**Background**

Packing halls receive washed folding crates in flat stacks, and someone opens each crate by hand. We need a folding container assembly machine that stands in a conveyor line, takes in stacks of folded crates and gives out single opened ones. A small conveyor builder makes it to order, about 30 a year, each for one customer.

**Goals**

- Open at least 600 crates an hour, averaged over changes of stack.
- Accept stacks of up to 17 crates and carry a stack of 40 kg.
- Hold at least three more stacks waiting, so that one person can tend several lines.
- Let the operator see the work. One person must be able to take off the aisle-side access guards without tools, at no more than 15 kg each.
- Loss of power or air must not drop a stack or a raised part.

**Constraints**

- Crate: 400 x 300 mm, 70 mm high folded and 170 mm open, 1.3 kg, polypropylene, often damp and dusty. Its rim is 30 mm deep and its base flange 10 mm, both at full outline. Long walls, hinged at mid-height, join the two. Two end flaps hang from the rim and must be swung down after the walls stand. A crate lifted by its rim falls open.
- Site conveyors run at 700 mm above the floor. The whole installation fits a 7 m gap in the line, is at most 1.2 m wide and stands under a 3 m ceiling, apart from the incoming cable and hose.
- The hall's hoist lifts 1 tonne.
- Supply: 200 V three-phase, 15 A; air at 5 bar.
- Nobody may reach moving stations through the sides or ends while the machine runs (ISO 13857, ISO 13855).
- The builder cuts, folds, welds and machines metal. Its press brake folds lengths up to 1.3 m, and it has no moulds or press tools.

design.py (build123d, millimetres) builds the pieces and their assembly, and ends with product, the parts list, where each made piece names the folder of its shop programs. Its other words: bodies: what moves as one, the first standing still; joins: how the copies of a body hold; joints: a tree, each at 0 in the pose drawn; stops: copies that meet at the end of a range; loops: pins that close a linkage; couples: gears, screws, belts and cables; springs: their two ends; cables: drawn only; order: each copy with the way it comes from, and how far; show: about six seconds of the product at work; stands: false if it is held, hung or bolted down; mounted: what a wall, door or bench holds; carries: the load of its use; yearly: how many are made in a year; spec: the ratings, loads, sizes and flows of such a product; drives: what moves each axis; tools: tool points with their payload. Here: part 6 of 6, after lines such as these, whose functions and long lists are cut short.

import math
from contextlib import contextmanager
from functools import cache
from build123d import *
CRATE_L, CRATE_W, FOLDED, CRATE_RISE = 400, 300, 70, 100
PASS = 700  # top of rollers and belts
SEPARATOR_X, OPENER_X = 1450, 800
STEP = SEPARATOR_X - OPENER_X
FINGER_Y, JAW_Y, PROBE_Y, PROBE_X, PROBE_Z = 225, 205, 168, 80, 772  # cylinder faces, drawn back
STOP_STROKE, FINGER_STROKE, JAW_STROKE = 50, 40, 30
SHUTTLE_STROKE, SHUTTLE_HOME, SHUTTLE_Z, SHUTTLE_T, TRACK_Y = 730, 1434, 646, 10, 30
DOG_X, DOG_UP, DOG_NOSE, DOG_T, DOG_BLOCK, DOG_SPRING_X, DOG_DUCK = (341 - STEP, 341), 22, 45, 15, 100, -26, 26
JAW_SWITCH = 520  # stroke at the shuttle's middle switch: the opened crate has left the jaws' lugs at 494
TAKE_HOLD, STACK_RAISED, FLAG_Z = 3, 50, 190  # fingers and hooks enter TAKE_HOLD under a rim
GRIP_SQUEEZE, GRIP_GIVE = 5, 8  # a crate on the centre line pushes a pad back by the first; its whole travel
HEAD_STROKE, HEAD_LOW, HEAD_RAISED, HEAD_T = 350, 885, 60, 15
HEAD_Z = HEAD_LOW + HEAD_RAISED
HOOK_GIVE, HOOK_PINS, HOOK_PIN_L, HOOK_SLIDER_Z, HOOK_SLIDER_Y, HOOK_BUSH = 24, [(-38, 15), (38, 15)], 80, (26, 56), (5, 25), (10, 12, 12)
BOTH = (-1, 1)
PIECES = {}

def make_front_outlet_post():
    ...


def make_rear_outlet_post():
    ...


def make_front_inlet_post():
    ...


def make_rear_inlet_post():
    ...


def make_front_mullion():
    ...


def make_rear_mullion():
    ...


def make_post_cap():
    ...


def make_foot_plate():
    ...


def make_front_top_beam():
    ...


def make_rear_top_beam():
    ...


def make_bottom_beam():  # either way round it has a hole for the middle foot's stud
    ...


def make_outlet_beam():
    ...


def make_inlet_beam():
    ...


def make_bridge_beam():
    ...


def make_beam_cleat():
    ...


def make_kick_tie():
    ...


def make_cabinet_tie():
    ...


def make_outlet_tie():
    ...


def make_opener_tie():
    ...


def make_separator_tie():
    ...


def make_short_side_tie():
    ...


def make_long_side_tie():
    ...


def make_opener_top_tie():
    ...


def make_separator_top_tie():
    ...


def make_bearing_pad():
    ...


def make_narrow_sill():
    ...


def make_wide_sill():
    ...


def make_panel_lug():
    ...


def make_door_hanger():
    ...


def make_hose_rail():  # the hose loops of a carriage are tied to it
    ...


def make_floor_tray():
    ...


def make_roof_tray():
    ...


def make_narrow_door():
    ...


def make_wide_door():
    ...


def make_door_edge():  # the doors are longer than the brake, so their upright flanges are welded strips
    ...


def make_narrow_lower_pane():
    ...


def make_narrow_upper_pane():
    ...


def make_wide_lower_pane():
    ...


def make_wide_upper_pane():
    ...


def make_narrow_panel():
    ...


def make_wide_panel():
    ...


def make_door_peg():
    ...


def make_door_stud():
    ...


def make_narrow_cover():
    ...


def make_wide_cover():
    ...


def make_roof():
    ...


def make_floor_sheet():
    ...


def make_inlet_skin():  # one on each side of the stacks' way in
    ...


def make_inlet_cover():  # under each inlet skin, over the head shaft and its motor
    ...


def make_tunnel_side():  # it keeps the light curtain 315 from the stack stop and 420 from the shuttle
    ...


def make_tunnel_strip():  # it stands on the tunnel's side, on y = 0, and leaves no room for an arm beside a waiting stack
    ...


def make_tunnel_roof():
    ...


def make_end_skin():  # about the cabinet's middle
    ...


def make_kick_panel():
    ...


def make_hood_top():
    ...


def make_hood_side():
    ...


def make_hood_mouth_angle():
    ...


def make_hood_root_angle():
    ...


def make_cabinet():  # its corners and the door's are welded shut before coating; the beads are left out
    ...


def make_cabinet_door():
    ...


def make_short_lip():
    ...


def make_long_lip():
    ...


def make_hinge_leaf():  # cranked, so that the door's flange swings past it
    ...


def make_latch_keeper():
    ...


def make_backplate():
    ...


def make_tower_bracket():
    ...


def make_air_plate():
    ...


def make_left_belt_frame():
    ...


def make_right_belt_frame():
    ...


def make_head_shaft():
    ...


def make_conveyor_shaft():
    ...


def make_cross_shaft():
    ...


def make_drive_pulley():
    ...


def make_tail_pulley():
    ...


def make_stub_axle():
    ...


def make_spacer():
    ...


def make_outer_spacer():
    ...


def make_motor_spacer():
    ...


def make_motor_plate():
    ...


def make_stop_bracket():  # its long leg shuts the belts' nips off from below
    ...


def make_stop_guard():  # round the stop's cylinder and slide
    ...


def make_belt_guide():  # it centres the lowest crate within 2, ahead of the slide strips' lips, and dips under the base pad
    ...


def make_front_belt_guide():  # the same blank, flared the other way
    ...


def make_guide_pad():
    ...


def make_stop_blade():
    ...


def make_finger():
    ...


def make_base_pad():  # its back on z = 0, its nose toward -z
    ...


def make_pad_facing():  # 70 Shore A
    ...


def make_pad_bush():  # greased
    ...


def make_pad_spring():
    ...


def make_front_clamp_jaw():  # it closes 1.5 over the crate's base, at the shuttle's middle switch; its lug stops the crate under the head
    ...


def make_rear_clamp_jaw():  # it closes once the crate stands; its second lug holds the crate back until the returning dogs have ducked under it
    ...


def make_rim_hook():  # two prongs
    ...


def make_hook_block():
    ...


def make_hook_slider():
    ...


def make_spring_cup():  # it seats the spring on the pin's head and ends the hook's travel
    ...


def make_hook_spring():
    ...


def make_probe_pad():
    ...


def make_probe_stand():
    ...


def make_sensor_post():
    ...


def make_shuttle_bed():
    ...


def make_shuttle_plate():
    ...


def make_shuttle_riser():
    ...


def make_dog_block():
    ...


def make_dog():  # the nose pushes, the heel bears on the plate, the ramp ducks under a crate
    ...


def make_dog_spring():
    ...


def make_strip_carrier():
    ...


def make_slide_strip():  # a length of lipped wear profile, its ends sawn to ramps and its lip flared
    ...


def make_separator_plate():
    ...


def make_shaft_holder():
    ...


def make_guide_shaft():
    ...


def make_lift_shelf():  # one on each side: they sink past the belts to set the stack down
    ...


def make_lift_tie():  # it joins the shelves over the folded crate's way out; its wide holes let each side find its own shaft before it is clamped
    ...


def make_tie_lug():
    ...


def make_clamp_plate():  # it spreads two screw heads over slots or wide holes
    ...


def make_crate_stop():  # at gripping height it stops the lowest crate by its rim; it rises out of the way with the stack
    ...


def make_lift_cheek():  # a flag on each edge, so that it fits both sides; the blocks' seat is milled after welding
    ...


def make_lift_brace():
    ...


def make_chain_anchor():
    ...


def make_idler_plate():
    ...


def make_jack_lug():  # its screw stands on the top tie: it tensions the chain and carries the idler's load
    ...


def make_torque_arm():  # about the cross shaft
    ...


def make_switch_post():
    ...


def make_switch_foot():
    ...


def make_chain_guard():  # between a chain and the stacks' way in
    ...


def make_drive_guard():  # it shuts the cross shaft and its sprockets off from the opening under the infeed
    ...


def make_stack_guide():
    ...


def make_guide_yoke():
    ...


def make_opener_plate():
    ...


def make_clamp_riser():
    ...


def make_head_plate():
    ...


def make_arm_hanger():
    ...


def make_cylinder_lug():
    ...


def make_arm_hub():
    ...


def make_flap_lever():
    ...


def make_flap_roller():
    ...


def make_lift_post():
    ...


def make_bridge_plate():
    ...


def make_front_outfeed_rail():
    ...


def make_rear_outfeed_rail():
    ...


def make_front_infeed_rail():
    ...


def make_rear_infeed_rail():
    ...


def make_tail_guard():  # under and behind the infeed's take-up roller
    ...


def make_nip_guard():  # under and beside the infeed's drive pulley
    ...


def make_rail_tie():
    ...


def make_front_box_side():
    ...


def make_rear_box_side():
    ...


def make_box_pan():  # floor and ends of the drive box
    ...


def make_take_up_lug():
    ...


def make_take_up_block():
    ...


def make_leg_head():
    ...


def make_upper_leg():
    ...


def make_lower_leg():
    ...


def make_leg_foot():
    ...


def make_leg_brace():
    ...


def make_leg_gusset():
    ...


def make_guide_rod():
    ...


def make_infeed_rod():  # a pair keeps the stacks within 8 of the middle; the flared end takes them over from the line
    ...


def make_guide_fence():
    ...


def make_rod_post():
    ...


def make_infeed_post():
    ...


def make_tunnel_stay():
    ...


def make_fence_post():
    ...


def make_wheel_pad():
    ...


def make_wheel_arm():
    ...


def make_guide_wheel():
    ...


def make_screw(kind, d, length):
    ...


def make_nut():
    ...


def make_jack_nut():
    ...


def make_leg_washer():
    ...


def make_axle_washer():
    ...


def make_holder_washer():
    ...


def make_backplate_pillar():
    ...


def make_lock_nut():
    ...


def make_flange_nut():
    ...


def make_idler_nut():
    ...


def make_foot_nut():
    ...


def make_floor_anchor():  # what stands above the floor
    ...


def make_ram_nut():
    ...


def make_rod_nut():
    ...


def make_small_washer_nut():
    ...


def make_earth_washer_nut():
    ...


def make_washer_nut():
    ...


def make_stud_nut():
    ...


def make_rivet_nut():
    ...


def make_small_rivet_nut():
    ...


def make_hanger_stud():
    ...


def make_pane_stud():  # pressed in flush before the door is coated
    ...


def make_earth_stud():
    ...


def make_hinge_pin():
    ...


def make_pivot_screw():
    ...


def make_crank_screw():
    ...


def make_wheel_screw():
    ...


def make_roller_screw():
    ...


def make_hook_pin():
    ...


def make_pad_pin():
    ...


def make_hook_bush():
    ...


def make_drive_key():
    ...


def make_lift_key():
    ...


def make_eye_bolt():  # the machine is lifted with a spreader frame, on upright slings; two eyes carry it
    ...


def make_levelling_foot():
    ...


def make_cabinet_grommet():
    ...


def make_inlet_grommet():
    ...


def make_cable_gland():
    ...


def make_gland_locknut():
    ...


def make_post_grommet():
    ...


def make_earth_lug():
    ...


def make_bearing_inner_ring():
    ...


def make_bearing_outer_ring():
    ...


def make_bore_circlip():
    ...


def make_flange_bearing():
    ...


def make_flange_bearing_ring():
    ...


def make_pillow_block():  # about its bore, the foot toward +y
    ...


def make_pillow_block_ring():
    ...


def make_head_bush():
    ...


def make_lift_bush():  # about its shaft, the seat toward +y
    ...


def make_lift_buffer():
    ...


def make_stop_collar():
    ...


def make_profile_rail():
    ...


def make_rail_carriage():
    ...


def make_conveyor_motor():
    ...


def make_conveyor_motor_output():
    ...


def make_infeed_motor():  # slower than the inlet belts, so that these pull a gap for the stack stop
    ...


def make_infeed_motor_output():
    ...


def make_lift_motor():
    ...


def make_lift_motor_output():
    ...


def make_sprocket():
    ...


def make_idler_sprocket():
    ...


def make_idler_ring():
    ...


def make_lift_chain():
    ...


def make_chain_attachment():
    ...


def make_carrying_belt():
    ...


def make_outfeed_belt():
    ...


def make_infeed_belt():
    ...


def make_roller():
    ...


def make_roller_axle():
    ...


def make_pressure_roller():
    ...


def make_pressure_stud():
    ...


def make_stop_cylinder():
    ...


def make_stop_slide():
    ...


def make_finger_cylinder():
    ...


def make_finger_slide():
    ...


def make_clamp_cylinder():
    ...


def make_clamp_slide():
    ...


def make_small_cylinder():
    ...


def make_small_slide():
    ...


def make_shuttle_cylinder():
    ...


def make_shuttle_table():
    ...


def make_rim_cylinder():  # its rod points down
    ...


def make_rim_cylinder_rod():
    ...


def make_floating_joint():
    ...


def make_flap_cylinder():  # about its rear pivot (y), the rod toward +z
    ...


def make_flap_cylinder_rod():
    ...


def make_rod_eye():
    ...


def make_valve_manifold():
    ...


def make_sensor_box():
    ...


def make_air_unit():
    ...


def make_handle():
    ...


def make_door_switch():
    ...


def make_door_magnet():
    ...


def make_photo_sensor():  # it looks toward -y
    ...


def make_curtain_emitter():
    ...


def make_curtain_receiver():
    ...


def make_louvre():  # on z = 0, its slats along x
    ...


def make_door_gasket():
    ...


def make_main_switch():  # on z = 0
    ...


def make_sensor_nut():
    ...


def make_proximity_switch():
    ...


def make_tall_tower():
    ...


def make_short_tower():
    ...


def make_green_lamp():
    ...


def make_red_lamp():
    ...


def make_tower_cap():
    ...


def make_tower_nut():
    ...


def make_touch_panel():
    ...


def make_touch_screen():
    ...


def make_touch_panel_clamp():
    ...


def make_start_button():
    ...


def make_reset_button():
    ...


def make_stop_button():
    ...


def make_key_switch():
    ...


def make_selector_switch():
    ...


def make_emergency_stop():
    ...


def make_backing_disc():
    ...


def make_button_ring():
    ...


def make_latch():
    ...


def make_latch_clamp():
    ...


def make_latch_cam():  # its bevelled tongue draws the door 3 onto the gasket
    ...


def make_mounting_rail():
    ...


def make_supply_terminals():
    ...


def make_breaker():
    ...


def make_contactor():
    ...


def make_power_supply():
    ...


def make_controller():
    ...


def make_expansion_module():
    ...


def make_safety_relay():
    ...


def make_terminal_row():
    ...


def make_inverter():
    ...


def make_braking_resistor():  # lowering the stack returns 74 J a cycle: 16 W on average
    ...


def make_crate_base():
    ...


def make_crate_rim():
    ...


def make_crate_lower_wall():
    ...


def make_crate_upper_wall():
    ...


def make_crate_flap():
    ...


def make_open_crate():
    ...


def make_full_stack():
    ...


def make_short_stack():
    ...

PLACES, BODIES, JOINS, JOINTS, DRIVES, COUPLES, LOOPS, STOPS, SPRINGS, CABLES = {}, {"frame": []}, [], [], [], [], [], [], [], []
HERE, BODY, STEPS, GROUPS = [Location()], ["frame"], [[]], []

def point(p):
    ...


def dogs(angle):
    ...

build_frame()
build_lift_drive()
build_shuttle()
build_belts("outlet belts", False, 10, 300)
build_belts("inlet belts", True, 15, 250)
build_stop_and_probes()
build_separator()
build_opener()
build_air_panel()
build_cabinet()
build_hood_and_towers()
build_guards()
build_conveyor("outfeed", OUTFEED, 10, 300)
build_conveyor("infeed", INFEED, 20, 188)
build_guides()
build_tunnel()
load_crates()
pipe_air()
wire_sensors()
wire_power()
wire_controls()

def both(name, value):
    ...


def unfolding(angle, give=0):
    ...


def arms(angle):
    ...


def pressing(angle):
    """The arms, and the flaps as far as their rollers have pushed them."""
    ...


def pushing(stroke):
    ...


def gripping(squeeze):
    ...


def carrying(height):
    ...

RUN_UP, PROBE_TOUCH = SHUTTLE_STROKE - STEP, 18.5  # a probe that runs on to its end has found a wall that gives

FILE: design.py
# One crate goes through alone; at work the stroke that takes it out brings the next one in, every 4.7 s
CYCLE = [
    ({**gripping(0), "stack stop": STOP_STROKE, "infeed": -160, "outfeed": -180, "open crate": 135}, 0.6),
    (gripping(GRIP_SQUEEZE), 0.05),
    ({"stack lift": TAKE_HOLD}, 0.05),
    ({**carrying(STACK_RAISED), **pushing(RUN_UP), "outfeed": -270, "open crate": 205}, 0.3),
    ({**pushing(JAW_SWITCH), "outfeed": -500, "open crate": 380}, 0.75),
    ({**pushing(700), "front clamp": JAW_STROKE, "outfeed": -600, "open crate": 455}, 0.3),
    (pushing(SHUTTLE_STROKE), 0.1),
    ({"rim lift": -HEAD_RAISED, "rear clamp": JAW_STROKE}, 0.2),
    ({**both("hook", JAW_STROKE), "shuttle": SHUTTLE_STROKE - 40}, 0.15),
    *[(unfolding(angle), 0.08) for angle in range(15, 91, 15)],
    ({**unfolding(90, HOOK_GIVE / 2), **dogs(DOG_DUCK)}, 0.08),
    (arms(25), 0.14),
    *[(pressing(angle), 0.08) for angle in (26, 40, 53, 66, 76, 85, 92.5)],
    ({**arms(0), **both("hook", 0), "shuttle": SHUTTLE_STROKE / 2}, 0.55),
    (both("hook give", 0), 0.05),
    ({"rim lift": HEAD_STROKE - HEAD_RAISED, "shuttle": 0}, 0.65),
    (dogs(0), 0.05),
    ({**both("clamp", 0), "shuttle": RUN_UP}, 0.2),
    ({"shuttle": SHUTTLE_STROKE, "crate": 2 * STEP, "outlet belts": 470}, 1.1),
    ({**both("probe", PROBE_TOUCH), **carrying(-40), "shuttle": 0}, 1.25),
    ({**both("probe", 0), **carrying(TAKE_HOLD - FOLDED)}, 0.15),
    ({"stack lift": -FOLDED}, 0.05),
    (gripping(0), 0.05),
    (both("finger", 0), 0.2),
    ({"stack lift": 0}, 0.35),
]

if __name__ == "__main__":
    assembly = Compound(children=[
        *[place * make_bottom_beam() for place in PLACES["Bottom beam"]],  # Bottom beam
        PLACES["Front outlet post"][0] * make_front_outlet_post(),  # Front outlet post-1
        PLACES["Front inlet post"][0] * make_front_inlet_post(),  # Front inlet post-1
        *[place * make_front_mullion() for place in PLACES["Front mullion"]],  # Front mullion
        PLACES["Front top beam"][0] * make_front_top_beam(),  # Front top beam-1
        *[place * make_post_cap() for place in PLACES["Post cap"]],  # Post cap
        *[place * make_foot_plate() for place in PLACES["Foot plate"]],  # Foot plate
        *[place * make_short_side_tie() for place in PLACES["Short side tie"]],  # Short side tie
        *[place * make_long_side_tie() for place in PLACES["Long side tie"]],  # Long side tie
        *[place * make_opener_top_tie() for place in PLACES["Opener top tie"]],  # Opener top tie
        *[place * make_separator_top_tie() for place in PLACES["Separator top tie"]],  # Separator top tie
        *[place * make_bearing_pad() for place in PLACES["Bearing pad"]],  # Bearing pad
        *[place * make_panel_lug() for place in PLACES["Panel lug"]],  # Panel lug
        PLACES["Narrow sill"][0] * make_narrow_sill(),  # Narrow sill-1
        *[place * make_door_hanger() for place in PLACES["Door hanger"]],  # Door hanger
        *[place * make_wide_sill() for place in PLACES["Wide sill"]],  # Wide sill
        PLACES["Outlet beam"][0] * make_outlet_beam(),  # Outlet beam-1
        PLACES["Inlet beam"][0] * make_inlet_beam(),  # Inlet beam-1
        *[place * make_kick_tie() for place in PLACES["Kick tie"]],  # Kick tie
        *[place * make_cabinet_tie() for place in PLACES["Cabinet tie"]],  # Cabinet tie
        *[place * make_outlet_tie() for place in PLACES["Outlet tie"]],  # Outlet tie
        *[place * make_opener_tie() for place in PLACES["Opener tie"]],  # Opener tie
        *[place * make_separator_tie() for place in PLACES["Separator tie"]],  # Separator tie
        *[place * make_hose_rail() for place in PLACES["Hose rail"]],  # Hose rail
        PLACES["Rear outlet post"][0] * make_rear_outlet_post(),  # Rear outlet post-1
        PLACES["Rear inlet post"][0] * make_rear_inlet_post(),  # Rear inlet post-1
        *[place * make_rear_mullion() for place in PLACES["Rear mullion"]],  # Rear mullion
        PLACES["Rear top beam"][0] * make_rear_top_beam(),  # Rear top beam-1
        PLACES["Floor tray"][0] * make_floor_tray(),  # Floor tray-1
        PLACES["Roof tray"][0] * make_roof_tray(),  # Roof tray-1
        *[place * make_rivet_nut() for place in PLACES["Rivet nut"]],  # Rivet nut
        *[place * make_small_rivet_nut() for place in PLACES["Small rivet nut"]],  # Small rivet nut
        *[place * make_bridge_beam() for place in PLACES["Bridge beam"]],  # Bridge beam
        *[place * make_beam_cleat() for place in PLACES["Beam cleat"]],  # Beam cleat
        *[place * make_levelling_foot() for place in PLACES["Levelling foot"]],  # Levelling foot
        *[place * make_foot_nut() for place in PLACES["Foot nut"]],  # Foot nut
        *[place * make_eye_bolt() for place in PLACES["Eye bolt"]],  # Eye bolt
        PLACES["Cross shaft"][0] * make_cross_shaft(),  # Cross shaft-1
        *[place * make_lift_key() for place in PLACES["Lift key"]],  # Lift key
        PLACES["Lift motor"][0] * make_lift_motor(),  # Lift motor-1
        PLACES["Lift motor output"][0] * make_lift_motor_output(),  # Lift motor output-1
        *[place * make_sprocket() for place in PLACES["Sprocket"]],  # Sprocket
        *[place * make_pillow_block() for place in PLACES["Pillow block"]],  # Pillow block
        *[place * make_pillow_block_ring() for place in PLACES["Pillow block ring"]],  # Pillow block ring
        PLACES["Torque arm"][0] * make_torque_arm(),  # Torque arm-1
        PLACES["Drive guard"][0] * make_drive_guard(),  # Drive guard-1
        PLACES["Shuttle bed"][0] * make_shuttle_bed(),  # Shuttle bed-1
        PLACES["Profile rail"][0] * make_profile_rail(),  # Profile rail-1
        PLACES["Rail carriage"][0] * make_rail_carriage(),  # Rail carriage-1
        PLACES["Shuttle cylinder"][0] * make_shuttle_cylinder(),  # Shuttle cylinder-1
        PLACES["Shuttle table"][0] * make_shuttle_table(),  # Shuttle table-1
        *[place * make_flange_nut() for place in PLACES["Flange nut"]],  # Flange nut
        PLACES["Shuttle riser"][0] * make_shuttle_riser(),  # Shuttle riser-1
        PLACES["Shuttle plate"][0] * make_shuttle_plate(),  # Shuttle plate-1
        *[place * make_dog_block() for place in PLACES["Dog block"]],  # Dog block
        *[place * make_dog_spring() for place in PLACES["Dog spring"]],  # Dog spring
        *[place * make_dog() for place in PLACES["Dog"]],  # Dog
        *[place * make_pivot_screw() for place in PLACES["Pivot screw"]],  # Pivot screw
        *[place * make_strip_carrier() for place in PLACES["Strip carrier"]],  # Strip carrier
        *[place * make_slide_strip() for place in PLACES["Slide strip"]],  # Slide strip
        *[place * make_washer_nut() for place in PLACES["Washer nut"]],  # Washer nut
        *[place * make_head_shaft() for place in PLACES["Head shaft"]],  # Head shaft
        *[place * make_drive_key() for place in PLACES["Drive key"]],  # Drive key
        *[place * make_drive_pulley() for place in PLACES["Drive pulley"]],  # Drive pulley
        *[place * make_right_belt_frame() for place in PLACES["Right belt frame"]],  # Right belt frame
        *[place * make_flange_bearing() for place in PLACES["Flange bearing"]],  # Flange bearing
        *[place * make_flange_bearing_ring() for place in PLACES["Flange bearing ring"]],  # Flange bearing ring
        *[place * make_nut() for place in PLACES["Nut"]],  # Nut
        *[place * make_tail_pulley() for place in PLACES["Tail pulley"]],  # Tail pulley
        *[place * make_bearing_outer_ring() for place in PLACES["Bearing outer ring"]],  # Bearing outer ring
        *[place * make_bearing_inner_ring() for place in PLACES["Bearing inner ring"]],  # Bearing inner ring
        *[place * make_outer_spacer() for place in PLACES["Outer spacer"]],  # Outer spacer
        *[place * make_spacer() for place in PLACES["Spacer"]],  # Spacer
        *[place * make_stub_axle() for place in PLACES["Stub axle"]],  # Stub axle
        *[place * make_bore_circlip() for place in PLACES["Bore circlip"]],  # Bore circlip
        *[place * make_axle_washer() for place in PLACES["Axle washer"]],  # Axle washer
        *[place * make_carrying_belt() for place in PLACES["Carrying belt"]],  # Carrying belt
        *[place * make_left_belt_frame() for place in PLACES["Left belt frame"]],  # Left belt frame
        *[place * make_conveyor_motor() for place in PLACES["Conveyor motor"]],  # Conveyor motor
        *[place * make_conveyor_motor_output() for place in PLACES["Conveyor motor output"]],  # Conveyor motor output
        *[place * make_motor_plate() for place in PLACES["Motor plate"]],  # Motor plate
        PLACES["Front belt guide"][0] * make_front_belt_guide(),  # Front belt guide-1
        PLACES["Belt guide"][0] * make_belt_guide(),  # Belt guide-1
        *[place * make_guide_pad() for place in PLACES["Guide pad"]],  # Guide pad
        PLACES["Stop bracket"][0] * make_stop_bracket(),  # Stop bracket-1
        PLACES["Stop cylinder"][0] * make_stop_cylinder(),  # Stop cylinder-1
        PLACES["Stop slide"][0] * make_stop_slide(),  # Stop slide-1
        PLACES["Stop blade"][0] * make_stop_blade(),  # Stop blade-1
        PLACES["Stop guard"][0] * make_stop_guard(),  # Stop guard-1
        *[place * make_probe_stand() for place in PLACES["Probe stand"]],  # Probe stand
        *[place * make_small_cylinder() for place in PLACES["Small cylinder"]],  # Small cylinder
        *[place * make_small_slide() for place in PLACES["Small slide"]],  # Small slide
        *[place * make_probe_pad() for place in PLACES["Probe pad"]],  # Probe pad
        *[place * make_separator_plate() for place in PLACES["Separator plate"]],  # Separator plate
        *[place * make_shaft_holder() for place in PLACES["Shaft holder"]],  # Shaft holder
        *[place * make_holder_washer() for place in PLACES["Holder washer"]],  # Holder washer
        *[place * make_sensor_post() for place in PLACES["Sensor post"]],  # Sensor post
        *[place * make_photo_sensor() for place in PLACES["Photo sensor"]],  # Photo sensor
        PLACES["Lift tie"][0] * make_lift_tie(),  # Lift tie-1
        *[place * make_lift_shelf() for place in PLACES["Lift shelf"]],  # Lift shelf
        *[place * make_lift_cheek() for place in PLACES["Lift cheek"]],  # Lift cheek
        *[place * make_lift_brace() for place in PLACES["Lift brace"]],  # Lift brace
        *[place * make_tie_lug() for place in PLACES["Tie lug"]],  # Tie lug
        *[place * make_chain_anchor() for place in PLACES["Chain anchor"]],  # Chain anchor
        *[place * make_clamp_plate() for place in PLACES["Clamp plate"]],  # Clamp plate
        *[place * make_lift_bush() for place in PLACES["Lift bush"]],  # Lift bush
        *[place * make_chain_attachment() for place in PLACES["Chain attachment"]],  # Chain attachment
        *[place * make_finger_cylinder() for place in PLACES["Finger cylinder"]],  # Finger cylinder
        *[place * make_finger_slide() for place in PLACES["Finger slide"]],  # Finger slide
        *[place * make_finger() for place in PLACES["Finger"]],  # Finger
        *[place * make_pad_bush() for place in PLACES["Pad bush"]],  # Pad bush
        *[place * make_pad_spring() for place in PLACES["Pad spring"]],  # Pad spring
        *[place * make_base_pad() for place in PLACES["Base pad"]],  # Base pad
        *[place * make_pad_facing() for place in PLACES["Pad facing"]],  # Pad facing
        *[place * make_pad_pin() for place in PLACES["Pad pin"]],  # Pad pin
        *[place * make_lift_buffer() for place in PLACES["Lift buffer"]],  # Lift buffer
        *[place * make_stop_collar() for place in PLACES["Stop collar"]],  # Stop collar
        *[place * make_guide_shaft() for place in PLACES["Guide shaft"]],  # Guide shaft
        *[place * make_idler_plate() for place in PLACES["Idler plate"]],  # Idler plate
        *[place * make_jack_lug() for place in PLACES["Jack lug"]],  # Jack lug
        *[place * make_idler_sprocket() for place in PLACES["Idler sprocket"]],  # Idler sprocket
        *[place * make_idler_ring() for place in PLACES["Idler ring"]],  # Idler ring
        *[place * make_idler_nut() for place in PLACES["Idler nut"]],  # Idler nut
        *[place * make_jack_nut() for place in PLACES["Jack nut"]],  # Jack nut
        *[place * make_lift_chain() for place in PLACES["Lift chain"]],  # Lift chain
        *[place * make_chain_guard() for place in PLACES["Chain guard"]],  # Chain guard
        *[place * make_stack_guide() for place in PLACES["Stack guide"]],  # Stack guide
        *[place * make_guide_yoke() for place in PLACES["Guide yoke"]],  # Guide yoke

        PLACES["Crate stop"][0] * make_crate_stop(),  # Crate stop-1
        PLACES["Switch foot"][0] * make_switch_foot(),  # Switch foot-1
        PLACES["Switch post"][0] * make_switch_post(),  # Switch post-1
        *[place * make_proximity_switch() for place in PLACES["Proximity switch"]],  # Proximity switch
        *[place * make_sensor_nut() for place in PLACES["Sensor nut"]],  # Sensor nut
        *[place * make_opener_plate() for place in PLACES["Opener plate"]],  # Opener plate
        *[place * make_clamp_riser() for place in PLACES["Clamp riser"]],  # Clamp riser
        *[place * make_clamp_cylinder() for place in PLACES["Clamp cylinder"]],  # Clamp cylinder
        *[place * make_clamp_slide() for place in PLACES["Clamp slide"]],  # Clamp slide
        PLACES["Front clamp jaw"][0] * make_front_clamp_jaw(),  # Front clamp jaw-1
        PLACES["Rear clamp jaw"][0] * make_rear_clamp_jaw(),  # Rear clamp jaw-1
        PLACES["Head plate"][0] * make_head_plate(),  # Head plate-1
        *[place * make_head_bush() for place in PLACES["Head bush"]],  # Head bush
        PLACES["Lift post"][0] * make_lift_post(),  # Lift post-1
        PLACES["Floating joint"][0] * make_floating_joint(),  # Floating joint-1
        *[place * make_flap_cylinder() for place in PLACES["Flap cylinder"]],  # Flap cylinder
        *[place * make_flap_cylinder_rod() for place in PLACES["Flap cylinder rod"]],  # Flap cylinder rod
        *[place * make_rod_nut() for place in PLACES["Rod nut"]],  # Rod nut
        *[place * make_rod_eye() for place in PLACES["Rod eye"]],  # Rod eye
        *[place * make_cylinder_lug() for place in PLACES["Cylinder lug"]],  # Cylinder lug
        *[place * make_arm_hub() for place in PLACES["Arm hub"]],  # Arm hub
        *[place * make_arm_hanger() for place in PLACES["Arm hanger"]],  # Arm hanger
        *[place * make_flap_lever() for place in PLACES["Flap lever"]],  # Flap lever
        *[place * make_flap_roller() for place in PLACES["Flap roller"]],  # Flap roller
        *[place * make_roller_screw() for place in PLACES["Roller screw"]],  # Roller screw
        *[place * make_crank_screw() for place in PLACES["Crank screw"]],  # Crank screw
        *[place * make_hook_block() for place in PLACES["Hook block"]],  # Hook block
        *[place * make_hook_slider() for place in PLACES["Hook slider"]],  # Hook slider
        *[place * make_hook_bush() for place in PLACES["Hook bush"]],  # Hook bush
        *[place * make_rim_hook() for place in PLACES["Rim hook"]],  # Rim hook
        *[place * make_hook_spring() for place in PLACES["Hook spring"]],  # Hook spring
        *[place * make_spring_cup() for place in PLACES["Spring cup"]],  # Spring cup
        *[place * make_hook_pin() for place in PLACES["Hook pin"]],  # Hook pin
        PLACES["Bridge plate"][0] * make_bridge_plate(),  # Bridge plate-1
        PLACES["Rim cylinder"][0] * make_rim_cylinder(),  # Rim cylinder-1
        PLACES["Rim cylinder rod"][0] * make_rim_cylinder_rod(),  # Rim cylinder rod-1
        PLACES["Ram nut"][0] * make_ram_nut(),  # Ram nut-1
        PLACES["Air plate"][0] * make_air_plate(),  # Air plate-1
        PLACES["Valve manifold"][0] * make_valve_manifold(),  # Valve manifold-1
        PLACES["Sensor box"][0] * make_sensor_box(),  # Sensor box-1
        *[place * make_earth_lug() for place in PLACES["Earth lug"]],  # Earth lug
        PLACES["End skin"][0] * make_end_skin(),  # End skin-1
        PLACES["Cabinet"][0] * make_cabinet(),  # Cabinet-1
        PLACES["Latch keeper"][0] * make_latch_keeper(),  # Latch keeper-1
        *[place * make_long_lip() for place in PLACES["Long lip"]],  # Long lip
        *[place * make_short_lip() for place in PLACES["Short lip"]],  # Short lip
        *[place * make_hinge_leaf() for place in PLACES["Hinge leaf"]],  # Hinge leaf
        *[place * make_earth_stud() for place in PLACES["Earth stud"]],  # Earth stud
        *[place * make_earth_washer_nut() for place in PLACES["Earth washer nut"]],  # Earth washer nut
        *[place * make_cabinet_grommet() for place in PLACES["Cabinet grommet"]],  # Cabinet grommet
        *[place * make_backplate_pillar() for place in PLACES["Backplate pillar"]],  # Backplate pillar
        PLACES["Backplate"][0] * make_backplate(),  # Backplate-1
        *[place * make_mounting_rail() for place in PLACES["Mounting rail"]],  # Mounting rail
        PLACES["Supply terminals"][0] * make_supply_terminals(),  # Supply terminals-1
        PLACES["Breaker"][0] * make_breaker(),  # Breaker-1
        *[place * make_contactor() for place in PLACES["Contactor"]],  # Contactor
        PLACES["Power supply"][0] * make_power_supply(),  # Power supply-1
        PLACES["Controller"][0] * make_controller(),  # Controller-1
        PLACES["Expansion module"][0] * make_expansion_module(),  # Expansion module-1
        PLACES["Safety relay"][0] * make_safety_relay(),  # Safety relay-1
        PLACES["Terminal row"][0] * make_terminal_row(),  # Terminal row-1
        *[place * make_inverter() for place in PLACES["Inverter"]],  # Inverter
        PLACES["Braking resistor"][0] * make_braking_resistor(),  # Braking resistor-1
        *[place * make_louvre() for place in PLACES["Louvre"]],  # Louvre
        PLACES["Main switch"][0] * make_main_switch(),  # Main switch-1
        *[place * make_small_washer_nut() for place in PLACES["Small washer nut"]],  # Small washer nut
        PLACES["Cabinet door"][0] * make_cabinet_door(),  # Cabinet door-1
        PLACES["Door gasket"][0] * make_door_gasket(),  # Door gasket-1
        PLACES["Touch panel"][0] * make_touch_panel(),  # Touch panel-1
        PLACES["Touch screen"][0] * make_touch_screen(),  # Touch screen-1
        PLACES["Touch panel clamp"][0] * make_touch_panel_clamp(),  # Touch panel clamp-1
        PLACES["Key switch"][0] * make_key_switch(),  # Key switch-1
        *[place * make_button_ring() for place in PLACES["Button ring"]],  # Button ring
        PLACES["Start button"][0] * make_start_button(),  # Start button-1
        PLACES["Reset button"][0] * make_reset_button(),  # Reset button-1
        PLACES["Selector switch"][0] * make_selector_switch(),  # Selector switch-1
        PLACES["Stop button"][0] * make_stop_button(),  # Stop button-1
        *[place * make_backing_disc() for place in PLACES["Backing disc"]],  # Backing disc
        *[place * make_emergency_stop() for place in PLACES["Emergency stop"]],  # Emergency stop
        PLACES["Latch"][0] * make_latch(),  # Latch-1
        PLACES["Latch clamp"][0] * make_latch_clamp(),  # Latch clamp-1
        PLACES["Latch cam"][0] * make_latch_cam(),  # Latch cam-1
        *[place * make_hinge_pin() for place in PLACES["Hinge pin"]],  # Hinge pin
        PLACES["Hood top"][0] * make_hood_top(),  # Hood top-1
        *[place * make_hood_mouth_angle() for place in PLACES["Hood mouth angle"]],  # Hood mouth angle
        *[place * make_hood_root_angle() for place in PLACES["Hood root angle"]],  # Hood root angle
        *[place * make_hood_side() for place in PLACES["Hood side"]],  # Hood side
        *[place * make_post_grommet() for place in PLACES["Post grommet"]],  # Post grommet
        *[place * make_tower_bracket() for place in PLACES["Tower bracket"]],  # Tower bracket
        PLACES["Tall tower"][0] * make_tall_tower(),  # Tall tower-1
        *[place * make_green_lamp() for place in PLACES["Green lamp"]],  # Green lamp
        *[place * make_red_lamp() for place in PLACES["Red lamp"]],  # Red lamp
        *[place * make_tower_cap() for place in PLACES["Tower cap"]],  # Tower cap
        *[place * make_tower_nut() for place in PLACES["Tower nut"]],  # Tower nut
        PLACES["Short tower"][0] * make_short_tower(),  # Short tower-1
        *[place * make_kick_panel() for place in PLACES["Kick panel"]],  # Kick panel
        PLACES["Roof"][0] * make_roof(),  # Roof-1
        PLACES["Floor sheet"][0] * make_floor_sheet(),  # Floor sheet-1
        *[place * make_inlet_skin() for place in PLACES["Inlet skin"]],  # Inlet skin
        *[place * make_inlet_cover() for place in PLACES["Inlet cover"]],  # Inlet cover
        PLACES["Narrow cover"][0] * make_narrow_cover(),  # Narrow cover-1
        PLACES["Air unit"][0] * make_air_unit(),  # Air unit-1
        PLACES["Inlet grommet"][0] * make_inlet_grommet(),  # Inlet grommet-1
        PLACES["Cable gland"][0] * make_cable_gland(),  # Cable gland-1
        PLACES["Gland locknut"][0] * make_gland_locknut(),  # Gland locknut-1
        *[place * make_door_switch() for place in PLACES["Door switch"]],  # Door switch
        PLACES["Narrow panel"][0] * make_narrow_panel(),  # Narrow panel-1
        *[place * make_door_peg() for place in PLACES["Door peg"]],  # Door peg
        PLACES["Narrow door"][0] * make_narrow_door(),  # Narrow door-1
        *[place * make_door_edge() for place in PLACES["Door edge"]],  # Door edge
        *[place * make_pane_stud() for place in PLACES["Pane stud"]],  # Pane stud
        PLACES["Narrow lower pane"][0] * make_narrow_lower_pane(),  # Narrow lower pane-1
        PLACES["Narrow upper pane"][0] * make_narrow_upper_pane(),  # Narrow upper pane-1
        *[place * make_door_magnet() for place in PLACES["Door magnet"]],  # Door magnet
        *[place * make_handle() for place in PLACES["Handle"]],  # Handle
        *[place * make_hanger_stud() for place in PLACES["Hanger stud"]],  # Hanger stud
        *[place * make_door_stud() for place in PLACES["Door stud"]],  # Door stud
        *[place * make_wide_cover() for place in PLACES["Wide cover"]],  # Wide cover
        *[place * make_wide_panel() for place in PLACES["Wide panel"]],  # Wide panel
        *[place * make_wide_door() for place in PLACES["Wide door"]],  # Wide door
        *[place * make_wide_lower_pane() for place in PLACES["Wide lower pane"]],  # Wide lower pane
        *[place * make_wide_upper_pane() for place in PLACES["Wide upper pane"]],  # Wide upper pane
        *[place * make_leg_brace() for place in PLACES["Leg brace"]],  # Leg brace
        *[place * make_upper_leg() for place in PLACES["Upper leg"]],  # Upper leg
        *[place * make_leg_head() for place in PLACES["Leg head"]],  # Leg head
        *[place * make_leg_gusset() for place in PLACES["Leg gusset"]],  # Leg gusset
        *[place * make_lower_leg() for place in PLACES["Lower leg"]],  # Lower leg
        *[place * make_leg_foot() for place in PLACES["Leg foot"]],  # Leg foot
        *[place * make_leg_washer() for place in PLACES["Leg washer"]],  # Leg washer
        *[place * make_floor_anchor() for place in PLACES["Floor anchor"]],  # Floor anchor
        PLACES["Rear outfeed rail"][0] * make_rear_outfeed_rail(),  # Rear outfeed rail-1
        PLACES["Rear box side"][0] * make_rear_box_side(),  # Rear box side-1
        *[place * make_take_up_lug() for place in PLACES["Take up lug"]],  # Take up lug
        *[place * make_take_up_block() for place in PLACES["Take up block"]],  # Take up block
        *[place * make_lock_nut() for place in PLACES["Lock nut"]],  # Lock nut
        *[place * make_conveyor_shaft() for place in PLACES["Conveyor shaft"]],  # Conveyor shaft
        *[place * make_motor_spacer() for place in PLACES["Motor spacer"]],  # Motor spacer
        *[place * make_rail_tie() for place in PLACES["Rail tie"]],  # Rail tie
        *[place * make_roller() for place in PLACES["Roller"]],  # Roller
        *[place * make_roller_axle() for place in PLACES["Roller axle"]],  # Roller axle
        PLACES["Front outfeed rail"][0] * make_front_outfeed_rail(),  # Front outfeed rail-1
        PLACES["Front box side"][0] * make_front_box_side(),  # Front box side-1
        *[place * make_pressure_roller() for place in PLACES["Pressure roller"]],  # Pressure roller
        *[place * make_pressure_stud() for place in PLACES["Pressure stud"]],  # Pressure stud
        *[place * make_stud_nut() for place in PLACES["Stud nut"]],  # Stud nut
        PLACES["Outfeed belt"][0] * make_outfeed_belt(),  # Outfeed belt-1
        PLACES["Box pan"][0] * make_box_pan(),  # Box pan-1
        PLACES["Rear infeed rail"][0] * make_rear_infeed_rail(),  # Rear infeed rail-1
        PLACES["Infeed motor"][0] * make_infeed_motor(),  # Infeed motor-1
        PLACES["Infeed motor output"][0] * make_infeed_motor_output(),  # Infeed motor output-1
        PLACES["Front infeed rail"][0] * make_front_infeed_rail(),  # Front infeed rail-1
        PLACES["Infeed belt"][0] * make_infeed_belt(),  # Infeed belt-1
        PLACES["Nip guard"][0] * make_nip_guard(),  # Nip guard-1
        PLACES["Tail guard"][0] * make_tail_guard(),  # Tail guard-1
        *[place * make_guide_rod() for place in PLACES["Guide rod"]],  # Guide rod
        *[place * make_rod_post() for place in PLACES["Rod post"]],  # Rod post
        PLACES["Guide fence"][0] * make_guide_fence(),  # Guide fence-1
        *[place * make_fence_post() for place in PLACES["Fence post"]],  # Fence post
        *[place * make_infeed_rod() for place in PLACES["Infeed rod"]],  # Infeed rod
        *[place * make_infeed_post() for place in PLACES["Infeed post"]],  # Infeed post
        PLACES["Wheel pad"][0] * make_wheel_pad(),  # Wheel pad-1
        PLACES["Wheel arm"][0] * make_wheel_arm(),  # Wheel arm-1
        PLACES["Guide wheel"][0] * make_guide_wheel(),  # Guide wheel-1
        PLACES["Wheel screw"][0] * make_wheel_screw(),  # Wheel screw-1
        *[place * make_tunnel_side() for place in PLACES["Tunnel side"]],  # Tunnel side
        *[place * make_tunnel_stay() for place in PLACES["Tunnel stay"]],  # Tunnel stay
        PLACES["Curtain emitter"][0] * make_curtain_emitter(),  # Curtain emitter-1
        *[place * make_tunnel_strip() for place in PLACES["Tunnel strip"]],  # Tunnel strip
        PLACES["Curtain receiver"][0] * make_curtain_receiver(),  # Curtain receiver-1
        PLACES["Tunnel roof"][0] * make_tunnel_roof(),  # Tunnel roof-1
        PLACES["Crate base"][0] * make_crate_base(),  # Crate base-1
        PLACES["Crate rim"][0] * make_crate_rim(),  # Crate rim-1
        *[place * make_crate_lower_wall() for place in PLACES["Crate lower wall"]],  # Crate lower wall
        *[place * make_crate_upper_wall() for place in PLACES["Crate upper wall"]],  # Crate upper wall
        *[place * make_crate_flap() for place in PLACES["Crate flap"]],  # Crate flap
        *[place * make_short_stack() for place in PLACES["Short stack"]],  # Short stack
        *[place * make_full_stack() for place in PLACES["Full stack"]],  # Full stack
        PLACES["Open crate"][0] * make_open_crate(),  # Open crate-1
        *[place * make_screw("Bolt", 10, 220) for place in PLACES["Bolt M10x220"]],  # Bolt M10x220
        *[place * make_screw("Bolt", 10, 25) for place in PLACES["Bolt M10x25"]],  # Bolt M10x25
        *[place * make_screw("Bolt", 10, 30) for place in PLACES["Bolt M10x30"]],  # Bolt M10x30
        *[place * make_screw("Bolt", 10, 45) for place in PLACES["Bolt M10x45"]],  # Bolt M10x45
        *[place * make_screw("Bolt", 6, 12) for place in PLACES["Bolt M6x12"]],  # Bolt M6x12
        *[place * make_screw("Bolt", 6, 16) for place in PLACES["Bolt M6x16"]],  # Bolt M6x16
        *[place * make_screw("Bolt", 6, 25) for place in PLACES["Bolt M6x25"]],  # Bolt M6x25
        *[place * make_screw("Bolt", 6, 35) for place in PLACES["Bolt M6x35"]],  # Bolt M6x35
        *[place * make_screw("Bolt", 8, 16) for place in PLACES["Bolt M8x16"]],  # Bolt M8x16
        *[place * make_screw("Bolt", 8, 40) for place in PLACES["Bolt M8x40"]],  # Bolt M8x40
        *[place * make_screw("Button screw", 4, 6) for place in PLACES["Button screw M4x6"]],  # Button screw M4x6
        *[place * make_screw("Button screw", 5, 10) for place in PLACES["Button screw M5x10"]],  # Button screw M5x10
        *[place * make_screw("Button screw", 6, 12) for place in PLACES["Button screw M6x12"]],  # Button screw M6x12
        *[place * make_screw("Button screw", 6, 16) for place in PLACES["Button screw M6x16"]],  # Button screw M6x16
        PLACES["Cap screw M12x35"][0] * make_screw("Cap screw", 12, 35),  # Cap screw M12x35-1
        *[place * make_screw("Cap screw", 12, 55) for place in PLACES["Cap screw M12x55"]],  # Cap screw M12x55
        *[place * make_screw("Cap screw", 4, 12) for place in PLACES["Cap screw M4x12"]],  # Cap screw M4x12
        *[place * make_screw("Cap screw", 4, 16) for place in PLACES["Cap screw M4x16"]],  # Cap screw M4x16
        *[place * make_screw("Cap screw", 4, 8) for place in PLACES["Cap screw M4x8"]],  # Cap screw M4x8
        *[place * make_screw("Cap screw", 5, 10) for place in PLACES["Cap screw M5x10"]],  # Cap screw M5x10
        *[place * make_screw("Cap screw", 5, 12) for place in PLACES["Cap screw M5x12"]],  # Cap screw M5x12
        *[place * make_screw("Cap screw", 5, 16) for place in PLACES["Cap screw M5x16"]],  # Cap screw M5x16
        *[place * make_screw("Cap screw", 5, 20) for place in PLACES["Cap screw M5x20"]],  # Cap screw M5x20
        *[place * make_screw("Cap screw", 5, 25) for place in PLACES["Cap screw M5x25"]],  # Cap screw M5x25
        *[place * make_screw("Cap screw", 5, 40) for place in PLACES["Cap screw M5x40"]],  # Cap screw M5x40
        *[place * make_screw("Cap screw", 5, 45) for place in PLACES["Cap screw M5x45"]],  # Cap screw M5x45
        *[place * make_screw("Cap screw", 5, 50) for place in PLACES["Cap screw M5x50"]],  # Cap screw M5x50
        *[place * make_screw("Cap screw", 5, 65) for place in PLACES["Cap screw M5x65"]],  # Cap screw M5x65
        *[place * make_screw("Cap screw", 6, 12) for place in PLACES["Cap screw M6x12"]],  # Cap screw M6x12
        *[place * make_screw("Cap screw", 6, 16) for place in PLACES["Cap screw M6x16"]],  # Cap screw M6x16
        *[place * make_screw("Cap screw", 6, 20) for place in PLACES["Cap screw M6x20"]],  # Cap screw M6x20
        *[place * make_screw("Cap screw", 6, 25) for place in PLACES["Cap screw M6x25"]],  # Cap screw M6x25
        *[place * make_screw("Cap screw", 6, 35) for place in PLACES["Cap screw M6x35"]],  # Cap screw M6x35
        *[place * make_screw("Cap screw", 6, 55) for place in PLACES["Cap screw M6x55"]],  # Cap screw M6x55
        *[place * make_screw("Cap screw", 8, 16) for place in PLACES["Cap screw M8x16"]],  # Cap screw M8x16
        *[place * make_screw("Cap screw", 8, 20) for place in PLACES["Cap screw M8x20"]],  # Cap screw M8x20
        *[place * make_screw("Cap screw", 8, 25) for place in PLACES["Cap screw M8x25"]],  # Cap screw M8x25
        *[place * make_screw("Cap screw", 8, 30) for place in PLACES["Cap screw M8x30"]],  # Cap screw M8x30
        *[place * make_screw("Cap screw", 8, 50) for place in PLACES["Cap screw M8x50"]],  # Cap screw M8x50
        *[place * make_screw("Set screw", 6, 10) for place in PLACES["Set screw M6x10"]],  # Set screw M6x10
        *[place * make_screw("Set screw", 6, 12) for place in PLACES["Set screw M6x12"]],  # Set screw M6x12
        *[place * make_screw("Set screw", 6, 5) for place in PLACES["Set screw M6x5"]],  # Set screw M6x5
        *[place * make_screw("Set screw", 6, 6) for place in PLACES["Set screw M6x6"]],  # Set screw M6x6
        *[place * make_screw("Set screw", 6, 8) for place in PLACES["Set screw M6x8"]],  # Set screw M6x8
        *[place * make_screw("Sunk screw", 6, 20) for place in PLACES["Sunk screw M6x20"]],  # Sunk screw M6x20
        *[place * make_screw("Sunk screw", 6, 25) for place in PLACES["Sunk screw M6x25"]],  # Sunk screw M6x25
        *[place * make_screw("Sunk screw", 6, 40) for place in PLACES["Sunk screw M6x40"]],  # Sunk screw M6x40
    ])

product = {
    "name": "Folding container assembly machine",
    "yearly": 30,

    "pieces": PIECES,
    "bodies": BODIES,
    "joins": JOINS,
    "joints": JOINTS,
    "stops": STOPS,
    "loops": LOOPS,
    "couples": COUPLES,
    "springs": SPRINGS,
    "drives": DRIVES,
    "tools": [{"on": f"Finger-{k}", "at": point((SEPARATOR_X, s * (FINGER_Y - 40), PASS + 2 * FOLDED - 33)), "payload_kg": 20} for k, s in enumerate(BOTH, 1)]
    + [{"on": f"Rim hook-{k}", "at": point((OPENER_X + 110, s * (JAW_Y - 30), HEAD_Z - 148)), "payload_kg": 1.5} for k, s in enumerate(BOTH, 1)],
    # Rails:   200 V three-phase and earth from the site, 4 x 2.5 mm2, through a gland to the supply terminals, the lockable main switch and the 15 A breaker;
    #          8 A at most are drawn. Drive rail 200 V, 12 A: both contactors in series feed the five inverters (3 A each, 4.5 A for a minute), cores 2.5 mm2.
    #          24 V, 5 A from the power supply: controller 1.4 A, touch panel 0.6, valves 0.7, contactors 0.4, safety relay 0.1, sensors 0.6, light curtain 0.3, towers 0.3.
    #          Air, 5 bar: 12 mm hose to the service unit outside the rear cover, 10 mm to the manifold, 8 mm to the rim cylinder, 6 mm to the other ports.
    # Earth:   from the supply terminals to the terminal row; from there a wire each to backplate, cabinet, door, frame and both conveyors,
    #          on seats scraped bare, and a core in each motor cable.
    # Motors:  each has an inverter of its own, whose overload trip is set to its current: 1 outlet belts, 2 outfeed, 3 inlet belts, 4 infeed (1.2 A each),
    #          5 stack lift (2.1 A), with the braking resistor; its brake output releases the lift's brake. Motors and brake have an 8 mm cable each, 4 x 1 mm2,
    #          through the cabinet's middle grommet, down the rear mullion and along the floor tray. There are no encoders and no fans.
    #          The inlet belts run only to fetch a stack, with the lift at gripping height: they creep from 1 s after "stack coming" and stop at "stack in place".
    #          At "overheight" the infeed stops within 0.5 s.
    # Valves:  a 5/3 valve stops the rim cylinder at its middle switch, a 3/2 valve frees its rod lock, and each of the other 12 cylinders has a 5/2 valve
    #          that stays as set, five of them on check spacers; all are on controller outputs through one 8 mm multicore.
    # Outputs: 27 coils, dump valve, 8 inverter commands, 6 tower signals and the muting request: 43 of 48, with the expansion module.
    # Sensors: a lead and a socket of the sensor box carry two cylinder switches, or one other sensor: 26 of 28 sockets; its 8 mm trunk reaches the terminal row.
    #          So do the leads of the overheight sensor, light curtain, stops, door switches, towers, touch panel and buttons: 125 of 128 ways.
    # Stop:    three emergency stops, three door switches and the light curtain feed the safety relay, on two channels each. It drops both contactors and the
    #          dump valve: the motors lose power, the air is vented but for what the check spacers trap, and the brake and the rod lock close by their springs. Only the beams that a stack covers
    #          are muted, while the controller and a sensor both report it: "stack waiting" before the curtain starts the muting, and "stack in tunnel" behind it
    #          keeps it up until the stack has left the beams. Reset moves nothing: the dump valve is also in series with a controller
    #          output that only Start sets, and it fills the cylinders slowly.
    "cables": CABLES,
    "order": STEPS[0],
    "show": [{"move": move, "seconds": seconds} for move, seconds in CYCLE],
    "carries": [{"on": ["Finger-1", "Finger-2"], "newtons": 400}],
    "mounted": [c for c in BODIES["frame"] if c.startswith(("Leg foot", "Floor anchor", "Levelling foot"))],  # anchored to the floor
    "stands": False,
    "spec": {"grams": 1040000, "volts": 200, "watts": 1600},
}
